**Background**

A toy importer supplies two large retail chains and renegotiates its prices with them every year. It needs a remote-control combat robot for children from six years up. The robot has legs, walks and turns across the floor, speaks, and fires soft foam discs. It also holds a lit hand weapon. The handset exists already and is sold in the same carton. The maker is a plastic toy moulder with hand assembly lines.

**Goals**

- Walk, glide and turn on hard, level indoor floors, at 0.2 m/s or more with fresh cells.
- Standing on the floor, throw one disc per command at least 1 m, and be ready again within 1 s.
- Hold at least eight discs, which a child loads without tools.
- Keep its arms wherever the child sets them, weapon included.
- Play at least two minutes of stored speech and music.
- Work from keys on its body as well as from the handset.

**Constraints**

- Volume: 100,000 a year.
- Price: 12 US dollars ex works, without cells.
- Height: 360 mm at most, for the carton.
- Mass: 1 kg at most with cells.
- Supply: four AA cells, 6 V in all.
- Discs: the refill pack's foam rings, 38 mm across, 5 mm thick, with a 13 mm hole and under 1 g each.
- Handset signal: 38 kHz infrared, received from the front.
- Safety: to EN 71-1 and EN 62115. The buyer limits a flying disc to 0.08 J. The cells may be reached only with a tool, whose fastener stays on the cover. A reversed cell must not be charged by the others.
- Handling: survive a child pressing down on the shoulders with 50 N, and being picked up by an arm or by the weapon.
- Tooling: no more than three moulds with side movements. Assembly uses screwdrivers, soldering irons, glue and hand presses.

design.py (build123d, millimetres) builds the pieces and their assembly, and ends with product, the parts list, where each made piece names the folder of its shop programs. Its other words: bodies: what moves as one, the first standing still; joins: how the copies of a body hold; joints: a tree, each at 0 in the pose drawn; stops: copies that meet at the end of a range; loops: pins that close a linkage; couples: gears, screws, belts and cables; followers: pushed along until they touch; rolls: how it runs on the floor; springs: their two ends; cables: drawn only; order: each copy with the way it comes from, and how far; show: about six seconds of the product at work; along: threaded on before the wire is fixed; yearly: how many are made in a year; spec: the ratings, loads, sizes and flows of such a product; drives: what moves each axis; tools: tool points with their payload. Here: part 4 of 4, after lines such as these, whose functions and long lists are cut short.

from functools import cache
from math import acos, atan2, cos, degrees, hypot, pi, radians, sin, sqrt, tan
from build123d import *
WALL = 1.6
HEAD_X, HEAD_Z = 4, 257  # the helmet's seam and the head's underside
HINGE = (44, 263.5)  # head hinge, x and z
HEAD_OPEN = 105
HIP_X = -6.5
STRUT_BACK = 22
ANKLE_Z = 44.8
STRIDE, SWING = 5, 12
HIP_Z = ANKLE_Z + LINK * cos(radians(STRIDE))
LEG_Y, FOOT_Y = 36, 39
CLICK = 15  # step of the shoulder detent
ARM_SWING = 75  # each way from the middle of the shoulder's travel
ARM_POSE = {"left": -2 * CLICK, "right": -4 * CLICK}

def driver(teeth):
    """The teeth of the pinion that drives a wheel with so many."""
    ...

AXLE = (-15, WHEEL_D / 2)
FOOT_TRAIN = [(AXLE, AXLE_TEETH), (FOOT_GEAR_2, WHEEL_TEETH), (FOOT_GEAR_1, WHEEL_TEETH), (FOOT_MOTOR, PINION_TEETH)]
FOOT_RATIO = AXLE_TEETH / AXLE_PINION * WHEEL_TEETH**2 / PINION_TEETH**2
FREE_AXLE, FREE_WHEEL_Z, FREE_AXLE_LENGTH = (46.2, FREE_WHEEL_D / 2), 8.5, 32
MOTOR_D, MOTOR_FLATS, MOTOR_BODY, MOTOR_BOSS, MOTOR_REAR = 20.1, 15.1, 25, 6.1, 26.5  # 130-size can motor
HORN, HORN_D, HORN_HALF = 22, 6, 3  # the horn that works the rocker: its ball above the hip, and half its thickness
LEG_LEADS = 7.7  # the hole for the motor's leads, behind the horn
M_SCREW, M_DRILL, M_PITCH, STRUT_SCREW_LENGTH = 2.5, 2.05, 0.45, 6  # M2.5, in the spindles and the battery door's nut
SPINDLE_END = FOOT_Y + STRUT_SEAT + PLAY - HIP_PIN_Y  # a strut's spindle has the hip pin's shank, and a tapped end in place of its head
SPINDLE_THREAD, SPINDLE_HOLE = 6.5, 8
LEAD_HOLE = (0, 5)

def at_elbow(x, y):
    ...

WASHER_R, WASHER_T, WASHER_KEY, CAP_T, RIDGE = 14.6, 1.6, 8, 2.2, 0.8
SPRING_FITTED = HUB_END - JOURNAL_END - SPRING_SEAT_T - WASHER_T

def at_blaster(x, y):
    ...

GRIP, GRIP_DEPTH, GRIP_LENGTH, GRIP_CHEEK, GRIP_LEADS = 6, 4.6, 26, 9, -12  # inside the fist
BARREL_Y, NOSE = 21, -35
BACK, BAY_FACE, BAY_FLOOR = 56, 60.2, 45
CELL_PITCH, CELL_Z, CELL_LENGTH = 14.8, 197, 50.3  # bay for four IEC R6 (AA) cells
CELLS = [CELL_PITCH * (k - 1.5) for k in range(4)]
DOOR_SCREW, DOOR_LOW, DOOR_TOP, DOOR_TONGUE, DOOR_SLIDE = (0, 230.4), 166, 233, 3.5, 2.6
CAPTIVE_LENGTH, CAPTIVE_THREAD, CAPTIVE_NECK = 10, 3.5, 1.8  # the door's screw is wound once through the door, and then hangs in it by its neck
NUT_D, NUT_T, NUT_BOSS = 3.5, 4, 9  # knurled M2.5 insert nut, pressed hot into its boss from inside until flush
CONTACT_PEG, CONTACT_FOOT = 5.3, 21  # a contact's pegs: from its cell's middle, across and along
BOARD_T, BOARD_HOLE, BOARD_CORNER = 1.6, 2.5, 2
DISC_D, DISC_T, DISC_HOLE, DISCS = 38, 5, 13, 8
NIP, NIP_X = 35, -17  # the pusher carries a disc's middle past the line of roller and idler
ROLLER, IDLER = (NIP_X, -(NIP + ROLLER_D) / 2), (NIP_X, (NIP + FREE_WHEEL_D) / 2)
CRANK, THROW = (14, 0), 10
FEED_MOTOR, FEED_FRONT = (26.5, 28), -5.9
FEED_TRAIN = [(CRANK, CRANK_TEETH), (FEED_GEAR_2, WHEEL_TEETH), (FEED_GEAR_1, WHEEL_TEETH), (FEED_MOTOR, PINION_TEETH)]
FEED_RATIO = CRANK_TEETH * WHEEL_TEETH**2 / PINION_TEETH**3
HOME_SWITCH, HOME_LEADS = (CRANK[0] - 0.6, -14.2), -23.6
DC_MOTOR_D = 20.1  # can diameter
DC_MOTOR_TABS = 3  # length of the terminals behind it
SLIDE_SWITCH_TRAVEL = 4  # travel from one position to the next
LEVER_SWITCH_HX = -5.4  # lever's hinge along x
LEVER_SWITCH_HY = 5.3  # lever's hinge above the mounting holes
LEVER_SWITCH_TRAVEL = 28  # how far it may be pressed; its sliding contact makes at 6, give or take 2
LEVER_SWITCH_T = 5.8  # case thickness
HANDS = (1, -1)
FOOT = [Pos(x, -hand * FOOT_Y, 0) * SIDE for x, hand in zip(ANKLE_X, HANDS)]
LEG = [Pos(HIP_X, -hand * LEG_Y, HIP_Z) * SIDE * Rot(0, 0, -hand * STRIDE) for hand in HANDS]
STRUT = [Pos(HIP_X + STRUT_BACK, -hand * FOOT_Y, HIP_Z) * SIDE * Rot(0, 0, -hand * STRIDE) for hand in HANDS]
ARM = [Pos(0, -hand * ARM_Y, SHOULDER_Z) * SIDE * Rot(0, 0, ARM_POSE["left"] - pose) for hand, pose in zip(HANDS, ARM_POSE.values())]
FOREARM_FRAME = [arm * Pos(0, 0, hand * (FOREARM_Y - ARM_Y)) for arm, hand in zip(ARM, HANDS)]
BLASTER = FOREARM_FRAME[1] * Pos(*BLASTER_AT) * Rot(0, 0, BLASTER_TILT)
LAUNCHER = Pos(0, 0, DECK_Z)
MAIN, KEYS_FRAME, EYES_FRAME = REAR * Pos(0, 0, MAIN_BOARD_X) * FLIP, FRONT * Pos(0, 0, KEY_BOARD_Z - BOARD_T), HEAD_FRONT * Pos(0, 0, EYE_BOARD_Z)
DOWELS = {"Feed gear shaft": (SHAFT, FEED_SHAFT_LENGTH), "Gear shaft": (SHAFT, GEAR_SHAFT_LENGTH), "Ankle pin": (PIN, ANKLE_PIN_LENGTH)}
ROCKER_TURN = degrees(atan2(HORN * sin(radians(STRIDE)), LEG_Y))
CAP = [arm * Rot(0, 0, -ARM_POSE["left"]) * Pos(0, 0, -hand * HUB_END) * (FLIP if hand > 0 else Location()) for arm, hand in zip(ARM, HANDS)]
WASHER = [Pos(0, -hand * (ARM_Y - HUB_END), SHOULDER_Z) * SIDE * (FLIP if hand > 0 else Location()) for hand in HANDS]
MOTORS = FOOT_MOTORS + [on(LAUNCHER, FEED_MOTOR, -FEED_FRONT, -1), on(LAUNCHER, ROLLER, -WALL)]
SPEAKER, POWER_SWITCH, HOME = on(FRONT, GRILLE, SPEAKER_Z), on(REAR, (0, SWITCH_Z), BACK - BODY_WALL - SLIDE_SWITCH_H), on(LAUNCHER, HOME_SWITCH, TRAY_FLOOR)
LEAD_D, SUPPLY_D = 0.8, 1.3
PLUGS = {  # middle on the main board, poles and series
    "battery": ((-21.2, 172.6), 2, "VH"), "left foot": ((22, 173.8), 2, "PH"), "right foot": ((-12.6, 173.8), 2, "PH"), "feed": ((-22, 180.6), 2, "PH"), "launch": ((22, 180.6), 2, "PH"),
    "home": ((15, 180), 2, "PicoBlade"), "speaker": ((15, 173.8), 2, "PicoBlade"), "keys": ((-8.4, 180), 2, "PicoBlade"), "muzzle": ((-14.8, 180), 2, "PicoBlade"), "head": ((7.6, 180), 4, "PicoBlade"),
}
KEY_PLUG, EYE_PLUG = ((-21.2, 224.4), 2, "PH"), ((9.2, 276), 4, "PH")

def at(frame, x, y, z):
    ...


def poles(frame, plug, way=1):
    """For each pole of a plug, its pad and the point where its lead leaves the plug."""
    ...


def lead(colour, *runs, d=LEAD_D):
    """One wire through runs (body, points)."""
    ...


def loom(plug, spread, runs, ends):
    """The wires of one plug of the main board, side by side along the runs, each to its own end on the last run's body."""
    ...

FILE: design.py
def motor_tabs(motor, out=5):
    return [[at(motor, x * DC_MOTOR_D * 0.33, 0, -MOTOR_BODY - z) for z in (DC_MOTOR_TABS + out, DC_MOTOR_TABS - 0.3)] for x in (-1, 1)]


def foot_loom(k):
    side, y = SIDES[k], -HANDS[k]
    torso = [(24, y * 17, 172), (13, y * 20, 165), (9, y * 24, 152), (8, y * 33, 144), (4.4, y * LEG_Y, 137), (2.6, y * LEG_Y, 133)]
    leg = [at(LEG[k], LEG_LEADS, v, 0) for v in (4, -8)] + [at(LEG[k], 3, -35, -y * 3), at(LEG[k], 6, -62, -y * 3)]
    foot = [at(FOOT[k], *p) for p in ((6.3, 50, 0), (6.3, 44, -0.5), (6.5, 37, -5), (6.8, 34.6, -12), (6.5, 28, -15.4))]
    ends = [((5.6, 20, -17), (5.6, 15.4, -22), (7.6, 12.6, -25.2), (10.2, 11.7, -25.2)), ((8, 21, -18), (11, 19, -24), (17, 16.8, -25.4), (23.6, 12.6, -25.2))]
    return loom(f"{side} foot", (0, 0.9, 0), [("torso", torso), (f"{side} leg", leg), (f"{side} foot", foot)], [[at(FOOT[k], *p) for p in end] for end in ends])


def cables():
    hub = [at(CAP[1], *LEAD_HOLE, z) for z in (4.3, 0, -9, -22)]
    arm = [at(ARM[1], *p) for p in ((7, -5, -13.5), (7, -24, -14), (*at_elbow(0, 9), -14.5), (*at_elbow(0, -2), -14.5))]
    arm += [at(FOREARM_FRAME[1], x, y, 0) for x, y in ((-20, -53), (-29, -59.5), at_blaster(12, GRIP_LEADS))] + [at(BLASTER, x, y, 0) for x, y in ((GRIP - 1, GRIP_LEADS), (1, GRIP_LEADS + 3.5), (0, 0), (-2, 12), (-10, 21), (-18, 24.2))]
    switch = [[at(POWER_SWITCH, x, y, z) for y, z in ((4, -4.6), (0.2, -2.9))] for x in (0, 4.7)]
    plus, minus = ([(x, y, CELL_Z - CONTACT_FOOT) for x in (BAY_FLOOR, 42.8)] for y in (CELLS[3], CELLS[0]))
    battery = poles(MAIN * Pos(0, 0, BOARD_T), PLUGS["battery"])
    return [
        lead("red", ("torso", [*plus, (41, 18, 172), (41, 6, 165), *switch[0]]), d=SUPPLY_D),
        lead("red", ("torso", [*battery[0], (22.5, 27, 172), (27, 31, 171), (37, 30, 169), (41, 23, 165.5), (41.4, 11, 162), *switch[1]]), d=SUPPLY_D),
        lead("black", ("torso", [*battery[1], (20.5, 23, 174.5), (21.5, 30, 175), (28, 33, 174.5), (37.5, 30, 173), (41, 22, 169), (41.4, 0, 168.4), (41, -17, 172), *minus[::-1]]), d=SUPPLY_D),
        *foot_loom(0),
        *foot_loom(1),
        *loom("feed", (0.9, 0, 0), [("torso", [(26, 27, 180), (26, 40, 181), (26.5, 44.5, 192), (26.5, 44, 220), (26.5, 38, 231)])], motor_tabs(MOTORS[2], 3.5)),
        *loom("launch", (0, 0.9, 0), [("torso", [(22, -24, 178), (NIP_X + 22, -26, 171), (NIP_X + 13, -26.5, 168.6)])], motor_tabs(MOTORS[3], 2.6)),
        *loom("home", (0, 0.9, 0), [("torso", [(24, -18, 179), (15, HOME_LEADS, 180.4), (HOME_SWITCH[0], HOME_LEADS, 185.6)])], [[at(HOME, x * u, y, 2.9) for u, y in ((2.4, -7.6), (5.08, -4.8))] for x in (-1, 1)]),
        *loom("speaker", (0, 0.9, 0), [("torso", [(20, -12, 173), (-25, -2, 170)])], [[at(SPEAKER, x * 1.35, -8.9, z) for z in (-10, -4.4)] for x in (1, -1)]),
        *loom("keys", (0, 0, 0.9), [("torso", [(22, 10, 178), (-15, 34, 178), (-28, 39, 190), (-29, 39, 210), (-31, 29, 222)])], [pin[::-1] for pin in poles(KEYS_FRAME, KEY_PLUG, -1)]),
        *loom("muzzle", (0.6, 0.5, 0.5), [("torso", [(24, 18, 178), (12, 38, 178), (6, 42.9, 186), (9, 42.8, 200), (11, 40, 206.4), (7, 38.4, 208.6)]), ("right arm", hub + arm)], [[at(BLASTER, NOSE + x, BARREL_Y + y, z) for x, y in ((12, 1.4), (8, 0))] for z in (-0.9, 0.9)]),
        *loom("head", (0, 0.82, 0), [("torso", [(27, -14, 177), (27, -30, 177), (32, -34, 190), (34, -33, 208), (33, -14, 236), (35, -2, 245), (40.4, 0, 249.6), (42.8, 0, 254), (43.6, 0, 259)]), ("head", [(42.4, 0, 262.8), (34, 0, 264), (20, -1, 272), (9, -7, 276)])], [pin[::-1] for pin in poles(EYES_FRAME, EYE_PLUG, -1)]),
    ]


# ---- The product
SIDES = ("left", "right")
X, Y, Z = Vector(1, 0, 0), Vector(0, 1, 0), Vector(0, 0, 1)
SILVER, RED, BLACK, GUNMETAL, WHITE, CLEAR_RED = "silver paint", "#a81414 paint", "black plastic", "#3c3d3b paint", "white plastic", "#c81e1e translucent plastic"
MOTOR_RATED, MOTOR_STALL, MOTOR_RPM, TRAIN_EFFICIENCY = 0.0007, 0.0036, 10000, 0.73
MOTOR, LOUDSPEAKER = "small brushed DC motor 130, 6 V, 12500 rpm, suppressed by a ring varistor", "small loudspeaker 28 x 5, 32 ohm, 0.5 W"
SLIDE_SWITCH, DETECTOR = "slide switch SPDT, 12.7 x 6.9, 4 mm travel, lever 4, 6 A", "lever detector switch with sliding contact, 13 x 6, 4 mm stroke, 0.1 A"


def made(material, finish, *names, **more):
    return {name: {"folder": name.lower().replace(" ", "_"), "material": material, "finish": finish, **more} for name in names}


def bought(what, *names, **more):
    return {name: {"bought": what, **more} for name in names}


def thread(male, z0, z1):
    return {"male": male, "d": M_SCREW, "pitch": M_PITCH, "from": [0, 0, z0], "to": [0, 0, z1]}


def handed(*names):
    return [f"{side.title()} {name}" for name in names for side in SIDES]


def copies(name, *numbers):
    return [f"{name}-{n}" for n in numbers]


def share(name, k, each):
    """The copies that belong to side k."""
    return copies(name, *range(each * k + 1, each * (k + 1) + 1))


def put(names, way=None, travel=20):
    return {"put": [names] if isinstance(names, str) else names, **({"from": list(way), "travel": travel} if way else {})}


def group(name, way, travel, *steps):
    return [{"group": name, "steps": [step for part in steps for step in (part if isinstance(part, list) else [part])]}, put(f"@{name}", way, travel)]


def hinge(name, parent, body, place, axis, **more):
    return {"name": name, "type": "hinge", "on": parent, "moves": body, "at": list(place), "axis": list(axis), **more}


def slide(name, parent, body, place, axis, travel, **more):
    return {"name": name, "type": "slide", "on": parent, "moves": body, "at": list(place), "axis": list(axis), "range": travel, **more}


def drive(joint, n, ratio):
    gain = ratio * (TRAIN_EFFICIENCY if ratio > 1 else 1)
    return {"joint": joint, "by": [f"Motor-{n}", f"Motor shaft-{n}"], "rated": round(MOTOR_RATED * gain, 4), "peak": round(MOTOR_STALL * gain, 4), "speed": round(6 * MOTOR_RPM / ratio)}


CONTACTS = [*copies("Bridge contact", 1, 2), "Lower bridge contact-1", "End contact-1", "Plus contact-1"]
GEARS = {  # output, then the gears from there to the motor, and the motor's number
    "left": ("left wheels", "Axle gear-1", "Foot cluster gear-1", "Cluster gear-1", 1),
    "right": ("right wheels", "Axle gear-2", "Foot cluster gear-2", "Cluster gear-2", 2),
    "feed": ("feed crank", "Crank gear-1", "Cluster gear-3", "Cluster gear-4", 3),
}


def gear_train(name):
    """The three stages behind an output, each as (joint, gear that follows, joint and gear before it)."""
    output, last, second, first, n = GEARS[name]
    gears = [(output, last), (f"{name} second gear", second), (f"{name} first gear", first), (f"{name} rotor", f"Motor pinion-{n}")]
    return list(zip(gears[1:], gears))


def train_joints(name, parent, frame, train, axis):
    return [hinge(joint, parent, joint, at(frame, *centre, 0), axis) for ((joint, _), _), (centre, _) in zip(gear_train(name), train[1:])]


def train_couples(name, train):
    return [{"follows": a, "drive": b, "ratio": -teeth / driver(teeth), "between": [gear_a, gear_b]} for ((a, gear_a), (b, gear_b)), (_, teeth) in zip(gear_train(name), train)]


def side_bodies(k):
    side, name, n = SIDES[k], SIDES[k].title(), k + 1
    arm = [f"{name} {part}-1" for part in ("arm outer", "arm inner", "forearm outer", "forearm inner")] + share("Arm screw", k, 3) + share("Forearm screw", k, 2)
    blaster = ["Blaster outer-1", "Blaster inner-1", "Blaster screw-1", "Blaster screw-2", "Muzzle-1", "Muzzle LED-1"]
    foot = [f"{part}-{n}" for part in ("Gearbox case", "Gearbox lid", "Motor", "Toe insert", "Heel hose")] + share("Gear shaft", k, 2) + share("Gearbox screw", k, 2) + share("Foot screw", k, 4)
    return {
        f"{side} arm": arm + [f"{part}-{n}" for part in ("Shoulder ring", "Spring seat", "Hub cap", "Hub screw")] + blaster * k,
        f"{side} detent": [f"Detent washer-{n}"],
        f"{side} leg": [f"{name} leg outer-1", f"{name} leg inner-1", f"Ankle pin-{n}", *share("Leg screw", k, 3)],
        f"{side} strut": [f"{name} strut-1", f"Strut pin-{n}"],
        f"{side} foot": [f"{name} foot outer-1", f"{name} foot inner-1", *foot],
        f"{side} wheels": [f"Drive axle-{n}", f"Axle gear-{n}", *share("Wheel", k, 2), *share("Tyre", k, 2)],
        f"{side} heel wheels": [f"Free axle-{n}", *share("Free wheel", k, 2)],
    }


def side_joints(k):
    side, hand, n, pose = SIDES[k], HANDS[k], k + 1, ARM_POSE[SIDES[k]]
    swing = [-SWING - hand * STRIDE, SWING - hand * STRIDE]
    return [
        hinge(f"{side} shoulder", "torso", f"{side} arm", ARM[k].position, Y, range=[-ARM_SWING - pose, ARM_SWING - pose], holds_by=[f"Detent washer-{n}", f"Hub cap-{n}"]),
        slide(f"{side} detent", "torso", f"{side} detent", WASHER[k].position, -hand * Y, [0, RIDGE]),
        hinge(f"{side} hip", "torso", f"{side} leg", LEG[k].position, Y, range=swing, holds_by="load"),  # the foot's motor swings it, and its idle gears hold it
        hinge(f"{side} ankle", f"{side} leg", f"{side} foot", at(FOOT[k], 0, ANKLE_Z, 0), Y),
        hinge(f"{side} strut", "torso", f"{side} strut", STRUT[k].position, Y),
        hinge(f"{side} wheels", f"{side} foot", f"{side} wheels", at(FOOT[k], *AXLE, 0), -Y),
        hinge(f"{side} heel wheels", f"{side} foot", f"{side} heel wheels", at(FOOT[k], *FREE_AXLE, 0), -Y),
        *train_joints(side, f"{side} foot", FOOT[k], FOOT_TRAIN, -Y),
    ]


def tyred(n, way):
    return group(f"wheel {n}", way, 10, put(f"Wheel-{n}"), put(f"Tyre-{n}", way, 8))


def leg_steps(k):
    name, n, out = SIDES[k].title(), k + 1, -HANDS[k] * Y
    near, far = (f"{name} foot {which}-1" for which in (("inner", "outer"), ("outer", "inner"))[k])
    gearbox = group(
        f"gearbox {n}", -Y, 35, put(f"Gearbox case-{n}"), put([f"Motor-{n}", f"Motor shaft-{n}"], Y, 30), put(f"Motor pinion-{n}", -Y),
        group(f"axle {n}", -Y, 30, put(f"Drive axle-{n}"), put(f"Axle gear-{n}", -Y, 22)), put(share("Gear shaft", k, 2), -Y), put(f"Foot cluster gear-{n}", -Y), put(f"Cluster gear-{n}", -Y),
        put(f"Gearbox lid-{n}", -Y), put(share("Gearbox screw", k, 2), -Y), tyred(2 * n - 1, -Y), tyred(2 * n, Y),
    )
    heel = group(f"heel axle {n}", -Y, 25, put(f"Free axle-{n}"), put(f"Free wheel-{2 * n - 1}", -Y), put(f"Free wheel-{2 * n}", Y))
    return [put(f"Strut spindle-{n}", out, 50)] + group(
        f"leg {n}", out, 45, put(near), gearbox, heel, put([f"Heel hose-{n}", f"Toe insert-{n}"], -Y), put(far, -Y, 40), put(share("Foot screw", k, 4), -out, 40),
        put(f"{name} strut-1", Z), put([f"Strut pin-{n}", f"Ankle pin-{n}"], out, 30), put(f"{name} leg outer-1", out, 35), put(f"{name} leg inner-1", -out, 35), put(share("Leg screw", k, 3), -out, 25),
    ) + [put(f"Hip pin-{n}", out, 50), put(f"Strut washer-{n}", out), put(f"Strut screw-{n}", out)]


def arm_steps(k):
    name, n, inward = SIDES[k].title(), k + 1, HANDS[k] * Y
    lamp = group("lamp", inward, 20, put("Muzzle-1"), put("Muzzle LED-1", at(BLASTER, 1, 0, 0) - BLASTER.position))
    blaster = group("blaster", inward, 25, put("Blaster outer-1"), lamp, put("Blaster inner-1", inward), put(copies("Blaster screw", 1, 2), inward))
    forearm = group(f"forearm {n}", inward, 35, put(f"{name} forearm outer-1"), blaster * k, put(f"{name} forearm inner-1", inward, 25), put(share("Forearm screw", k, 2), inward, 30))
    hub = [put(f"{part}-{n}", inward) for part in ("Spring seat", "Detent spring", "Detent washer", "Hub cap", "Hub screw")]
    return group(f"arm {n}", -X, 60, put(f"{name} arm outer-1"), put(f"Shoulder ring-{n}", inward), forearm, put(f"{name} arm inner-1", inward), put(share("Arm screw", k, 3), inward), hub)


def order():
    switch, speaker = ["Power switch body-1", "Power switch lever-1"], [f"Speaker {part}-1" for part in ("basket", "cone", "gasket", "terminals")]
    deck = group("deck", Z, 30, put("Launcher deck-1"), put("Pusher-1", X, 30), put(["Motor-3", "Motor shaft-3"], Z), put("Motor pinion-3", -Z))
    launcher = group(  # built upright in its case, where every gear stands on its own bearing
        "launcher", -X, 90, put("Feed case-1"), put([f"Home switch {part}-1" for part in ("case", "terminals", "lever")], Z), put(["Motor-4", "Motor shaft-4"], Z, 35), put(copies("Feed gear shaft", 1, 2), Z),
        put("Cluster gear-4", Z), put("Cluster gear-3", Z), put("Crank gear-1", Z), deck, put(copies("Feed case screw", 1, 2, 3, 4), -Z), put("Launch roller-1", Z),
        group("idler", Z, 15, put("Idler shaft-1"), put("Free wheel-5", Z)), put("Magazine-1", Z, 25), put(copies("Magazine screw", 1, 2, 3, 4), Z),
    )
    legs = group("legs", -X, 70, put("Hip frame-1"), leg_steps(0), leg_steps(1), put("Hip rocker-1", Z), put("Pelvis rear-1", X, 45), put("Pelvis front-1", -X, 40), put(copies("Pelvis screw", 1, 2), -X, 55))
    grille = group("grille", X, 25, put("Grille-1"), put(speaker, X), put(copies("Clamp washer", 1, 2), X), put(copies("Clamp screw", 1, 2), X))
    panel = group("panel", -X, 30, put("Chest panel-1"), grille, put("Key mat-1", X))
    head = group(
        "head", Z, 30, put("Helmet front-1"), put("Eye board-1", X), put(copies("Eye board screw", 1, 2), X), put("Head base-1", X, 80), put("Helmet rear-1", X, 55), put(["Helmet screw-1", *copies("Head base screw", 1, 2)], X, 50),
        put("Visor-1", -X, 30), put("Face mask-1", -X, 50), put("Helmet crest-1", X, 50), put("Helmet screw-2", X), put("Ear cap-1", -Y), put("Ear cap-2", Y), put("Left collar hose-1", -Y, 40), put("Right collar hose-1", Y, 40),
    )
    return [
        put("Torso rear-1"), put("Door nut-1", -X, 60), put(CONTACTS, X), put(switch, -X, 60), put("Switch clamp-1", -X, 60), put(copies("Switch screw", 1, 2), -X, 60),
        put("Main board-1", -X, 50), put(copies("Main board screw", 1, 2, 3), -X, 50), *arm_steps(0), *arm_steps(1), *launcher, *[put(f"Foam disc-{n + 1}", Z, 65) for n in range(DISCS)],
        *head, put("Hinge pin-1", -Y), put("Hinge pin-2", Y), put(copies("Shoulder fin", 1, 2), -X, 30), *legs,
        *group("chest", -X, 80, put("Torso front-1"), panel, put(copies("Panel screw", 1, 2, 3, 4), X, 60), put("Key board-1", X, 60), put(copies("Key board screw", 1, 2, 3, 4), X, 60)),
        put(copies("Torso screw", 1, 2, 3, 4), X, 70), put(copies("Cell", 1, 2, 3, 4), X),
        {"put": ["Battery door-1"], "path": [[0, 0, DOOR_SLIDE], [20, 0, 0]]}, put("Door screw-1", X),
    ]


product = {
    "name": "Remote-control disc-firing toy robot",
    "yearly": 100000,
    "pieces": {
        **made("ABS", SILVER, "Torso front", "Torso rear", "Pelvis front", "Pelvis rear", "Grille", "Battery door", "Face mask", "Helmet crest", "Ear cap", "Head base", "Blaster outer", "Blaster inner"),
        **made("ABS", SILVER, *handed("arm outer", "arm inner", "leg outer", "leg inner", "foot outer", "foot inner")),
        **made("ABS", RED, "Helmet front", "Helmet rear", *handed("collar hose")),
        **made("ABS", GUNMETAL, *handed("forearm outer", "forearm inner")),
        **made("ABS", BLACK, "Chest panel", "Shoulder fin", "Shoulder ring", "Toe insert", *handed("strut"), "Hip frame", "Gearbox case", "Gearbox lid", "Launcher deck", "Magazine", "Feed case", "Switch clamp"),
        **made("PVC", BLACK, "Heel hose"),
        **made("PS", CLEAR_RED, "Visor", "Muzzle"),
        **made("acetal (POM)", WHITE, "Motor pinion", "Cluster gear", "Foot cluster gear", "Axle gear", "Crank gear", "Wheel", "Free wheel", "Launch roller", "Pusher", "Hip rocker", "Hub cap", "Detent washer", "Spring seat"),
        **made("rubber NR", "black rubber", "Tyre"),
        **made("silicone", "#a81414 plastic", "Key mat"),
        **made("foam", "yellow plastic", "Foam disc"),
        **made("cold-heading steel C10C", "nickel", "Hip pin", "Strut pin", "Hinge pin", "Drive axle", "Free axle", "Idler shaft"),
        **made("cold-heading steel C10C", "nickel", "Strut spindle", threads=[thread(False, SPINDLE_END, SPINDLE_END - SPINDLE_THREAD)]),
        **made("spring steel", "nickel", "Bridge contact", "Lower bridge contact", "End contact", flexible=True),
        **made("spring steel", "nickel", "Plus contact"),
        **made("spring steel", "steel", "Detent spring"),
        **made("FR4", "green plastic", "Main board", "Key board", "Eye board"),
        **bought("TAPPING 2.6x8", *[f"{name} screw" for name in ("Torso", "Panel", "Pelvis", "Hub")]),
        **bought("TAPPING 2.2x6.5", *[f"{name} screw" for name in ("Key board", "Clamp", "Switch", "Main board", "Magazine", "Feed case", "Gearbox", "Foot", "Leg", "Arm", "Forearm", "Blaster", "Helmet", "Eye board")]),
        **bought("TAPPING 2.2x9.5", "Head base screw"),
        **bought(f"ISO7045 M2.5x{STRUT_SCREW_LENGTH}", "Strut screw"),
        **bought("captive pan-head screw M2.5 x 10, thread 3.5 long, neck 1.8", "Door screw", material="steel", finish="nickel", grams=0.5, threads=[thread(True, CAPTIVE_THREAD - CAPTIVE_LENGTH, -CAPTIVE_LENGTH)]),
        **bought(f"INSERT M2.5x{NUT_T}", "Door nut"),
        **bought("ISO7089 M2.5", "Clamp washer", "Strut washer"),
        **{name: {"bought": f"ISO2338 {d}x{length}"} for name, (d, length) in DOWELS.items()},
        **bought("CELL AA", "Cell", grams=23),
        **bought("LED 5", "Muzzle LED"),
        **bought(MOTOR, "Motor", material="steel", finish="zinc steel", grams=16.6),
        **bought(MOTOR, "Motor shaft", material="steel", finish="steel", grams=0.27),
        **bought(LOUDSPEAKER, "Speaker basket", material="steel", finish="zinc steel", grams=5.2),
        **bought(LOUDSPEAKER, "Speaker cone", material="PET", finish=BLACK, grams=0.16, flexible=True),
        **bought(LOUDSPEAKER, "Speaker gasket", material="card", finish=BLACK, grams=0.08),
        **bought(LOUDSPEAKER, "Speaker terminals", material="brass", finish="tin", grams=0.03),
        **bought(SLIDE_SWITCH, "Power switch body", material="steel", finish="zinc steel", grams=1.54),
        **bought(SLIDE_SWITCH, "Power switch lever", material="PA6", finish=BLACK, grams=0.3),
        **bought(DETECTOR, "Home switch case", material="PBT", finish=BLACK, grams=0.45),
        **bought(DETECTOR, "Home switch lever", material="stainless steel 301", finish="stainless steel", grams=0.1),
        **bought(DETECTOR, "Home switch terminals", material="brass", finish="tin", grams=0.07),
    },
    "bodies": {
        "torso": ["Torso rear-1"],
        "head": [f"{part}-1" for part in ("Head base", "Helmet front", "Helmet rear", "Helmet crest", "Face mask", "Visor", "Eye board", *handed("collar hose"))]
        + [name for part in ("Helmet screw", "Ear cap", "Hinge pin", "Head base screw", "Eye board screw") for name in copies(part, 1, 2)],
        **side_bodies(0),
        **side_bodies(1),
        **{joint: [gear] + [f"Motor shaft-{gear[-1]}"] * ("rotor" in joint) for name in GEARS for (joint, gear), _ in gear_train(name)},
        "rocker": ["Hip rocker-1"],
        "feed crank": ["Crank gear-1"],
        "pusher": ["Pusher-1"],
        "home lever": ["Home switch lever-1"],
        "launch roller": ["Motor shaft-4", "Launch roller-1"],
        "idler": ["Idler shaft-1", "Free wheel-5"],
        "disc": ["Foam disc-1"],
        "stack": copies("Foam disc", *range(2, DISCS + 1)),
        "switch lever": ["Power switch lever-1"],
    },
    "joins": [
        *[[f"Motor pinion-{n}", f"Motor shaft-{n}", "press"] for n in (1, 2, 3)],
        *[[f"Tyre-{n}", f"Wheel-{n}", "press"] for n in range(1, 5)],  # stretched on
        *[[f"{wheel}-{n}", f"{axle}-{(n + 1) // 2}", "press"] for wheel, axle in (("Wheel", "Drive axle"), ("Free wheel", "Free axle")) for n in range(1, 5)],
        *[[f"{a}-{n}", b, "press"] for n in (1, 2) for a, b in (("Axle gear", f"Drive axle-{n}"), ("Hip pin", "Hip frame-1"), ("Strut spindle", "Hip frame-1"), ("Hinge pin", "Head base-1"), ("Strut pin", f"{SIDES[n - 1].title()} strut-1"))],
        *[[a, b, "press"] for a, b in (("Launch roller-1", "Motor shaft-4"), ("Free wheel-5", "Idler shaft-1"), ("Door nut-1", "Torso rear-1"))],
        *[[contact, "Torso rear-1", "press"] for contact in CONTACTS],
        *[[name, "Helmet front-1", "glue"] for name in ("Face mask-1", "Visor-1")],
        *[[name, "Helmet rear-1", "glue"] for name in copies("Ear cap", 1, 2)],
        *[[f"{name}-1", "Helmet crest-1", "glue"] for name in handed("collar hose")],
        ["Grille-1", "Chest panel-1", "glue"],
        ["Home switch case-1", "Feed case-1", "glue"],
        ["Toe insert-1", "Left foot outer-1", "glue"],
        ["Toe insert-2", "Right foot outer-1", "glue"],
        *[[f"Foam disc-{n + 1}", f"Foam disc-{n}", "rests"] for n in range(2, DISCS)],
    ],
    "joints": [
        hinge("head hinge", "torso", "head", (HINGE[0], 0, HINGE[1]), Y, range=[0, HEAD_OPEN], holds_by="hand"),
        *side_joints(0),
        *side_joints(1),
        hinge("rocker", "torso", "rocker", (HIP_X, 0, HIP_Z + HORN), Z),
        hinge("feed crank", "torso", "feed crank", at(LAUNCHER, *CRANK, FEED_FRONT), Z),
        *train_joints("feed", "torso", LAUNCHER * Pos(0, 0, -10), FEED_TRAIN, Z),
        slide("pusher", "torso", "pusher", at(LAUNCHER, CRANK[0] + THROW, 0, -WALL / 2), -X, [0, 2 * THROW]),
        hinge("home lever", "torso", "home lever", at(HOME, LEVER_SWITCH_HX, LEVER_SWITCH_HY, LEVER_SWITCH_T / 2), -Z, range=[0, LEVER_SWITCH_TRAVEL]),
        hinge("launch roller", "torso", "launch roller", at(LAUNCHER, *ROLLER, 2), Z),
        hinge("idler", "torso", "idler", at(LAUNCHER, *IDLER, 2), -Z),
        slide("disc", "torso", "disc", LAUNCHER.position, -X, [0, 180], comes_out=True),  # the pusher shoves it into the nip and the roller throws it a metre or so
        slide("stack", "torso", "stack", at(LAUNCHER, 0, 0, DISC_T), Z, [0, 60], comes_out=True, after={"head hinge": HEAD_OPEN}, holds_by="load"),  # loose discs, which drop by one after each shot
        slide("power switch", "torso", "switch lever", POWER_SWITCH.position, Y, [0, SLIDE_SWITCH_TRAVEL]),
        # The six keys flex as part of their mat, and are no joints here
    ],
    "stops": [
        {"joint": "stack", "at": 0, "between": ["Foam disc-2", "Foam disc-1"]},
        {"joint": "head hinge", "at": 0, "between": ["Head base-1", "Magazine-1"]},
        {"joint": "head hinge", "at": HEAD_OPEN, "between": ["Head base-1", "Torso rear-1"]},
        *[{"joint": f"{side} shoulder", "at": end - pose, "between": [f"Hub cap-{n}", f"Detent washer-{n}"]} for n, (side, pose) in enumerate(ARM_POSE.items(), 1) for end in (-ARM_SWING, ARM_SWING)],
        *[{"joint": "left hip", "at": end - STRIDE, "between": [f"{side} leg outer-1", "Pelvis front-1"]} for side, end in (("Left", -SWING), ("Right", SWING))],
    ],
    "loops": [
        *[{"between": [f"{side} strut", f"{side} foot"], "at": list(at(foot, STRUT_BACK, ANKLE_Z, 0)), "axis": list(Y)} for side, foot in zip(SIDES, FOOT)],
        {"type": "slot", "between": ["pusher", "feed crank"], "at": list(at(LAUNCHER, CRANK[0] + THROW, 0, -3)), "axis": list(Z), "along": list(Y)},
    ],
    "couples": [
        # Each horn's ball slides in a fork of the rocker, so these two ratios stray by about 1%
        {"follows": "rocker", "drive": "left hip", "ratio": ROCKER_TURN / STRIDE, "between": ["Hip rocker-1", "Left leg outer-1"]},
        {"follows": "right hip", "drive": "rocker", "ratio": -STRIDE / ROCKER_TURN, "between": ["Right leg outer-1", "Hip rocker-1"]},
        *[couple for name, train in zip(GEARS, (FOOT_TRAIN, FOOT_TRAIN, FEED_TRAIN)) for couple in train_couples(name, train)],
    ],
    "followers": [
        *[{"joint": f"{side} detent", "between": [f"Detent washer-{n}", f"Hub cap-{n}"], "toward": -1} for n, side in enumerate(SIDES, 1)],
        {"joint": "home lever", "between": ["Home switch lever-1", "Crank gear-1"], "toward": -1},
    ],
    "springs": [{"copy": f"Detent spring-{k + 1}", "from": [f"{side} arm", list(at(WASHER[k], 0, 0, -WASHER_T - SPRING_FITTED))], "to": [f"{side} detent", list(at(WASHER[k], 0, 0, -WASHER_T))]} for k, side in enumerate(SIDES)],
    "rolls": {"along": list(-X), "wheels": [[f"{side} {joint}", *share(tyre, k, 2)] for k, side in enumerate(SIDES) for joint, tyre in (("wheels", "Tyre"), ("heel wheels", "Free wheel"))]},
    "drives": [drive("left wheels", 1, FOOT_RATIO), drive("right wheels", 2, FOOT_RATIO), drive("feed crank", 3, FEED_RATIO), drive("launch roller", 4, 1)],
    "tools": [{"on": "Magazine-1", "at": [0, 0, HEAD_Z], "payload_kg": 0.008}],  # a full magazine: eleven discs
    # Rails: 6 V from four AA cells (0.6 ohm), by 22 AWG leads, the 6 A slide switch, a 10 A plug, a 1.5 A resettable fuse and an AO3401A against a reversed supply: 1.3 A with all running, 3 A with all stalled.
    # 3.3 V, 500 mA from the main board's low-dropout regulator, which holds down to 3.6 V.
    # Each motor (0.25 A running, 1 A stalled) has a resettable fuse of its own that holds 0.35 A and trips from 0.7, a 2 A plug and 28 AWG leads.
    # Foot motors: a bridge of two AO3400A and two AO3401A each, by the left foot and right foot looms. Feed and launch motors: an AO3400A and a flyback diode each, by their own looms.
    # Home switch, key ladder and infrared receiver: inputs of the ATtiny84A, by the home, keys and head looms. Eye and muzzle lamps: an AO3401A, by the head and muzzle looms.
    # Speaker: an AO3400A on the 6 V rail, pulsed by a WTN6170 voice chip, which stores 170 s of speech and music, and is called by the ATtiny84A over one wire.
    # The slide switch is the stop: it cuts the cells from everything.
    "cables": cables(),
    "order": order(),
    "show": [
        {"move": {"head hinge": HEAD_OPEN}, "seconds": 0.7},
        {"move": {"head hinge": 0, "power switch": SLIDE_SWITCH_TRAVEL}, "seconds": 0.6},
        {"light": True, "move": {"right shoulder": 5 * CLICK, "left shoulder": 2 * CLICK}, "seconds": 0.9},
        *[{"move": {"left hip": way * (SWING - 1) - STRIDE, "roll": 30 * n}, "seconds": 0.6} for n, way in enumerate((-1, 1, -1, 1), 1)],
        {"move": {"feed crank": 180, "disc": 2 * THROW, "launch roller": 720}, "seconds": 0.7},
        {"move": {"feed crank": 360, "disc": 180, "launch roller": 2160, "idler": 2400}, "seconds": 0.7},
    ],
    "spec": {"size": [None, None, 320], "grams": 810, "volts": 6},
}
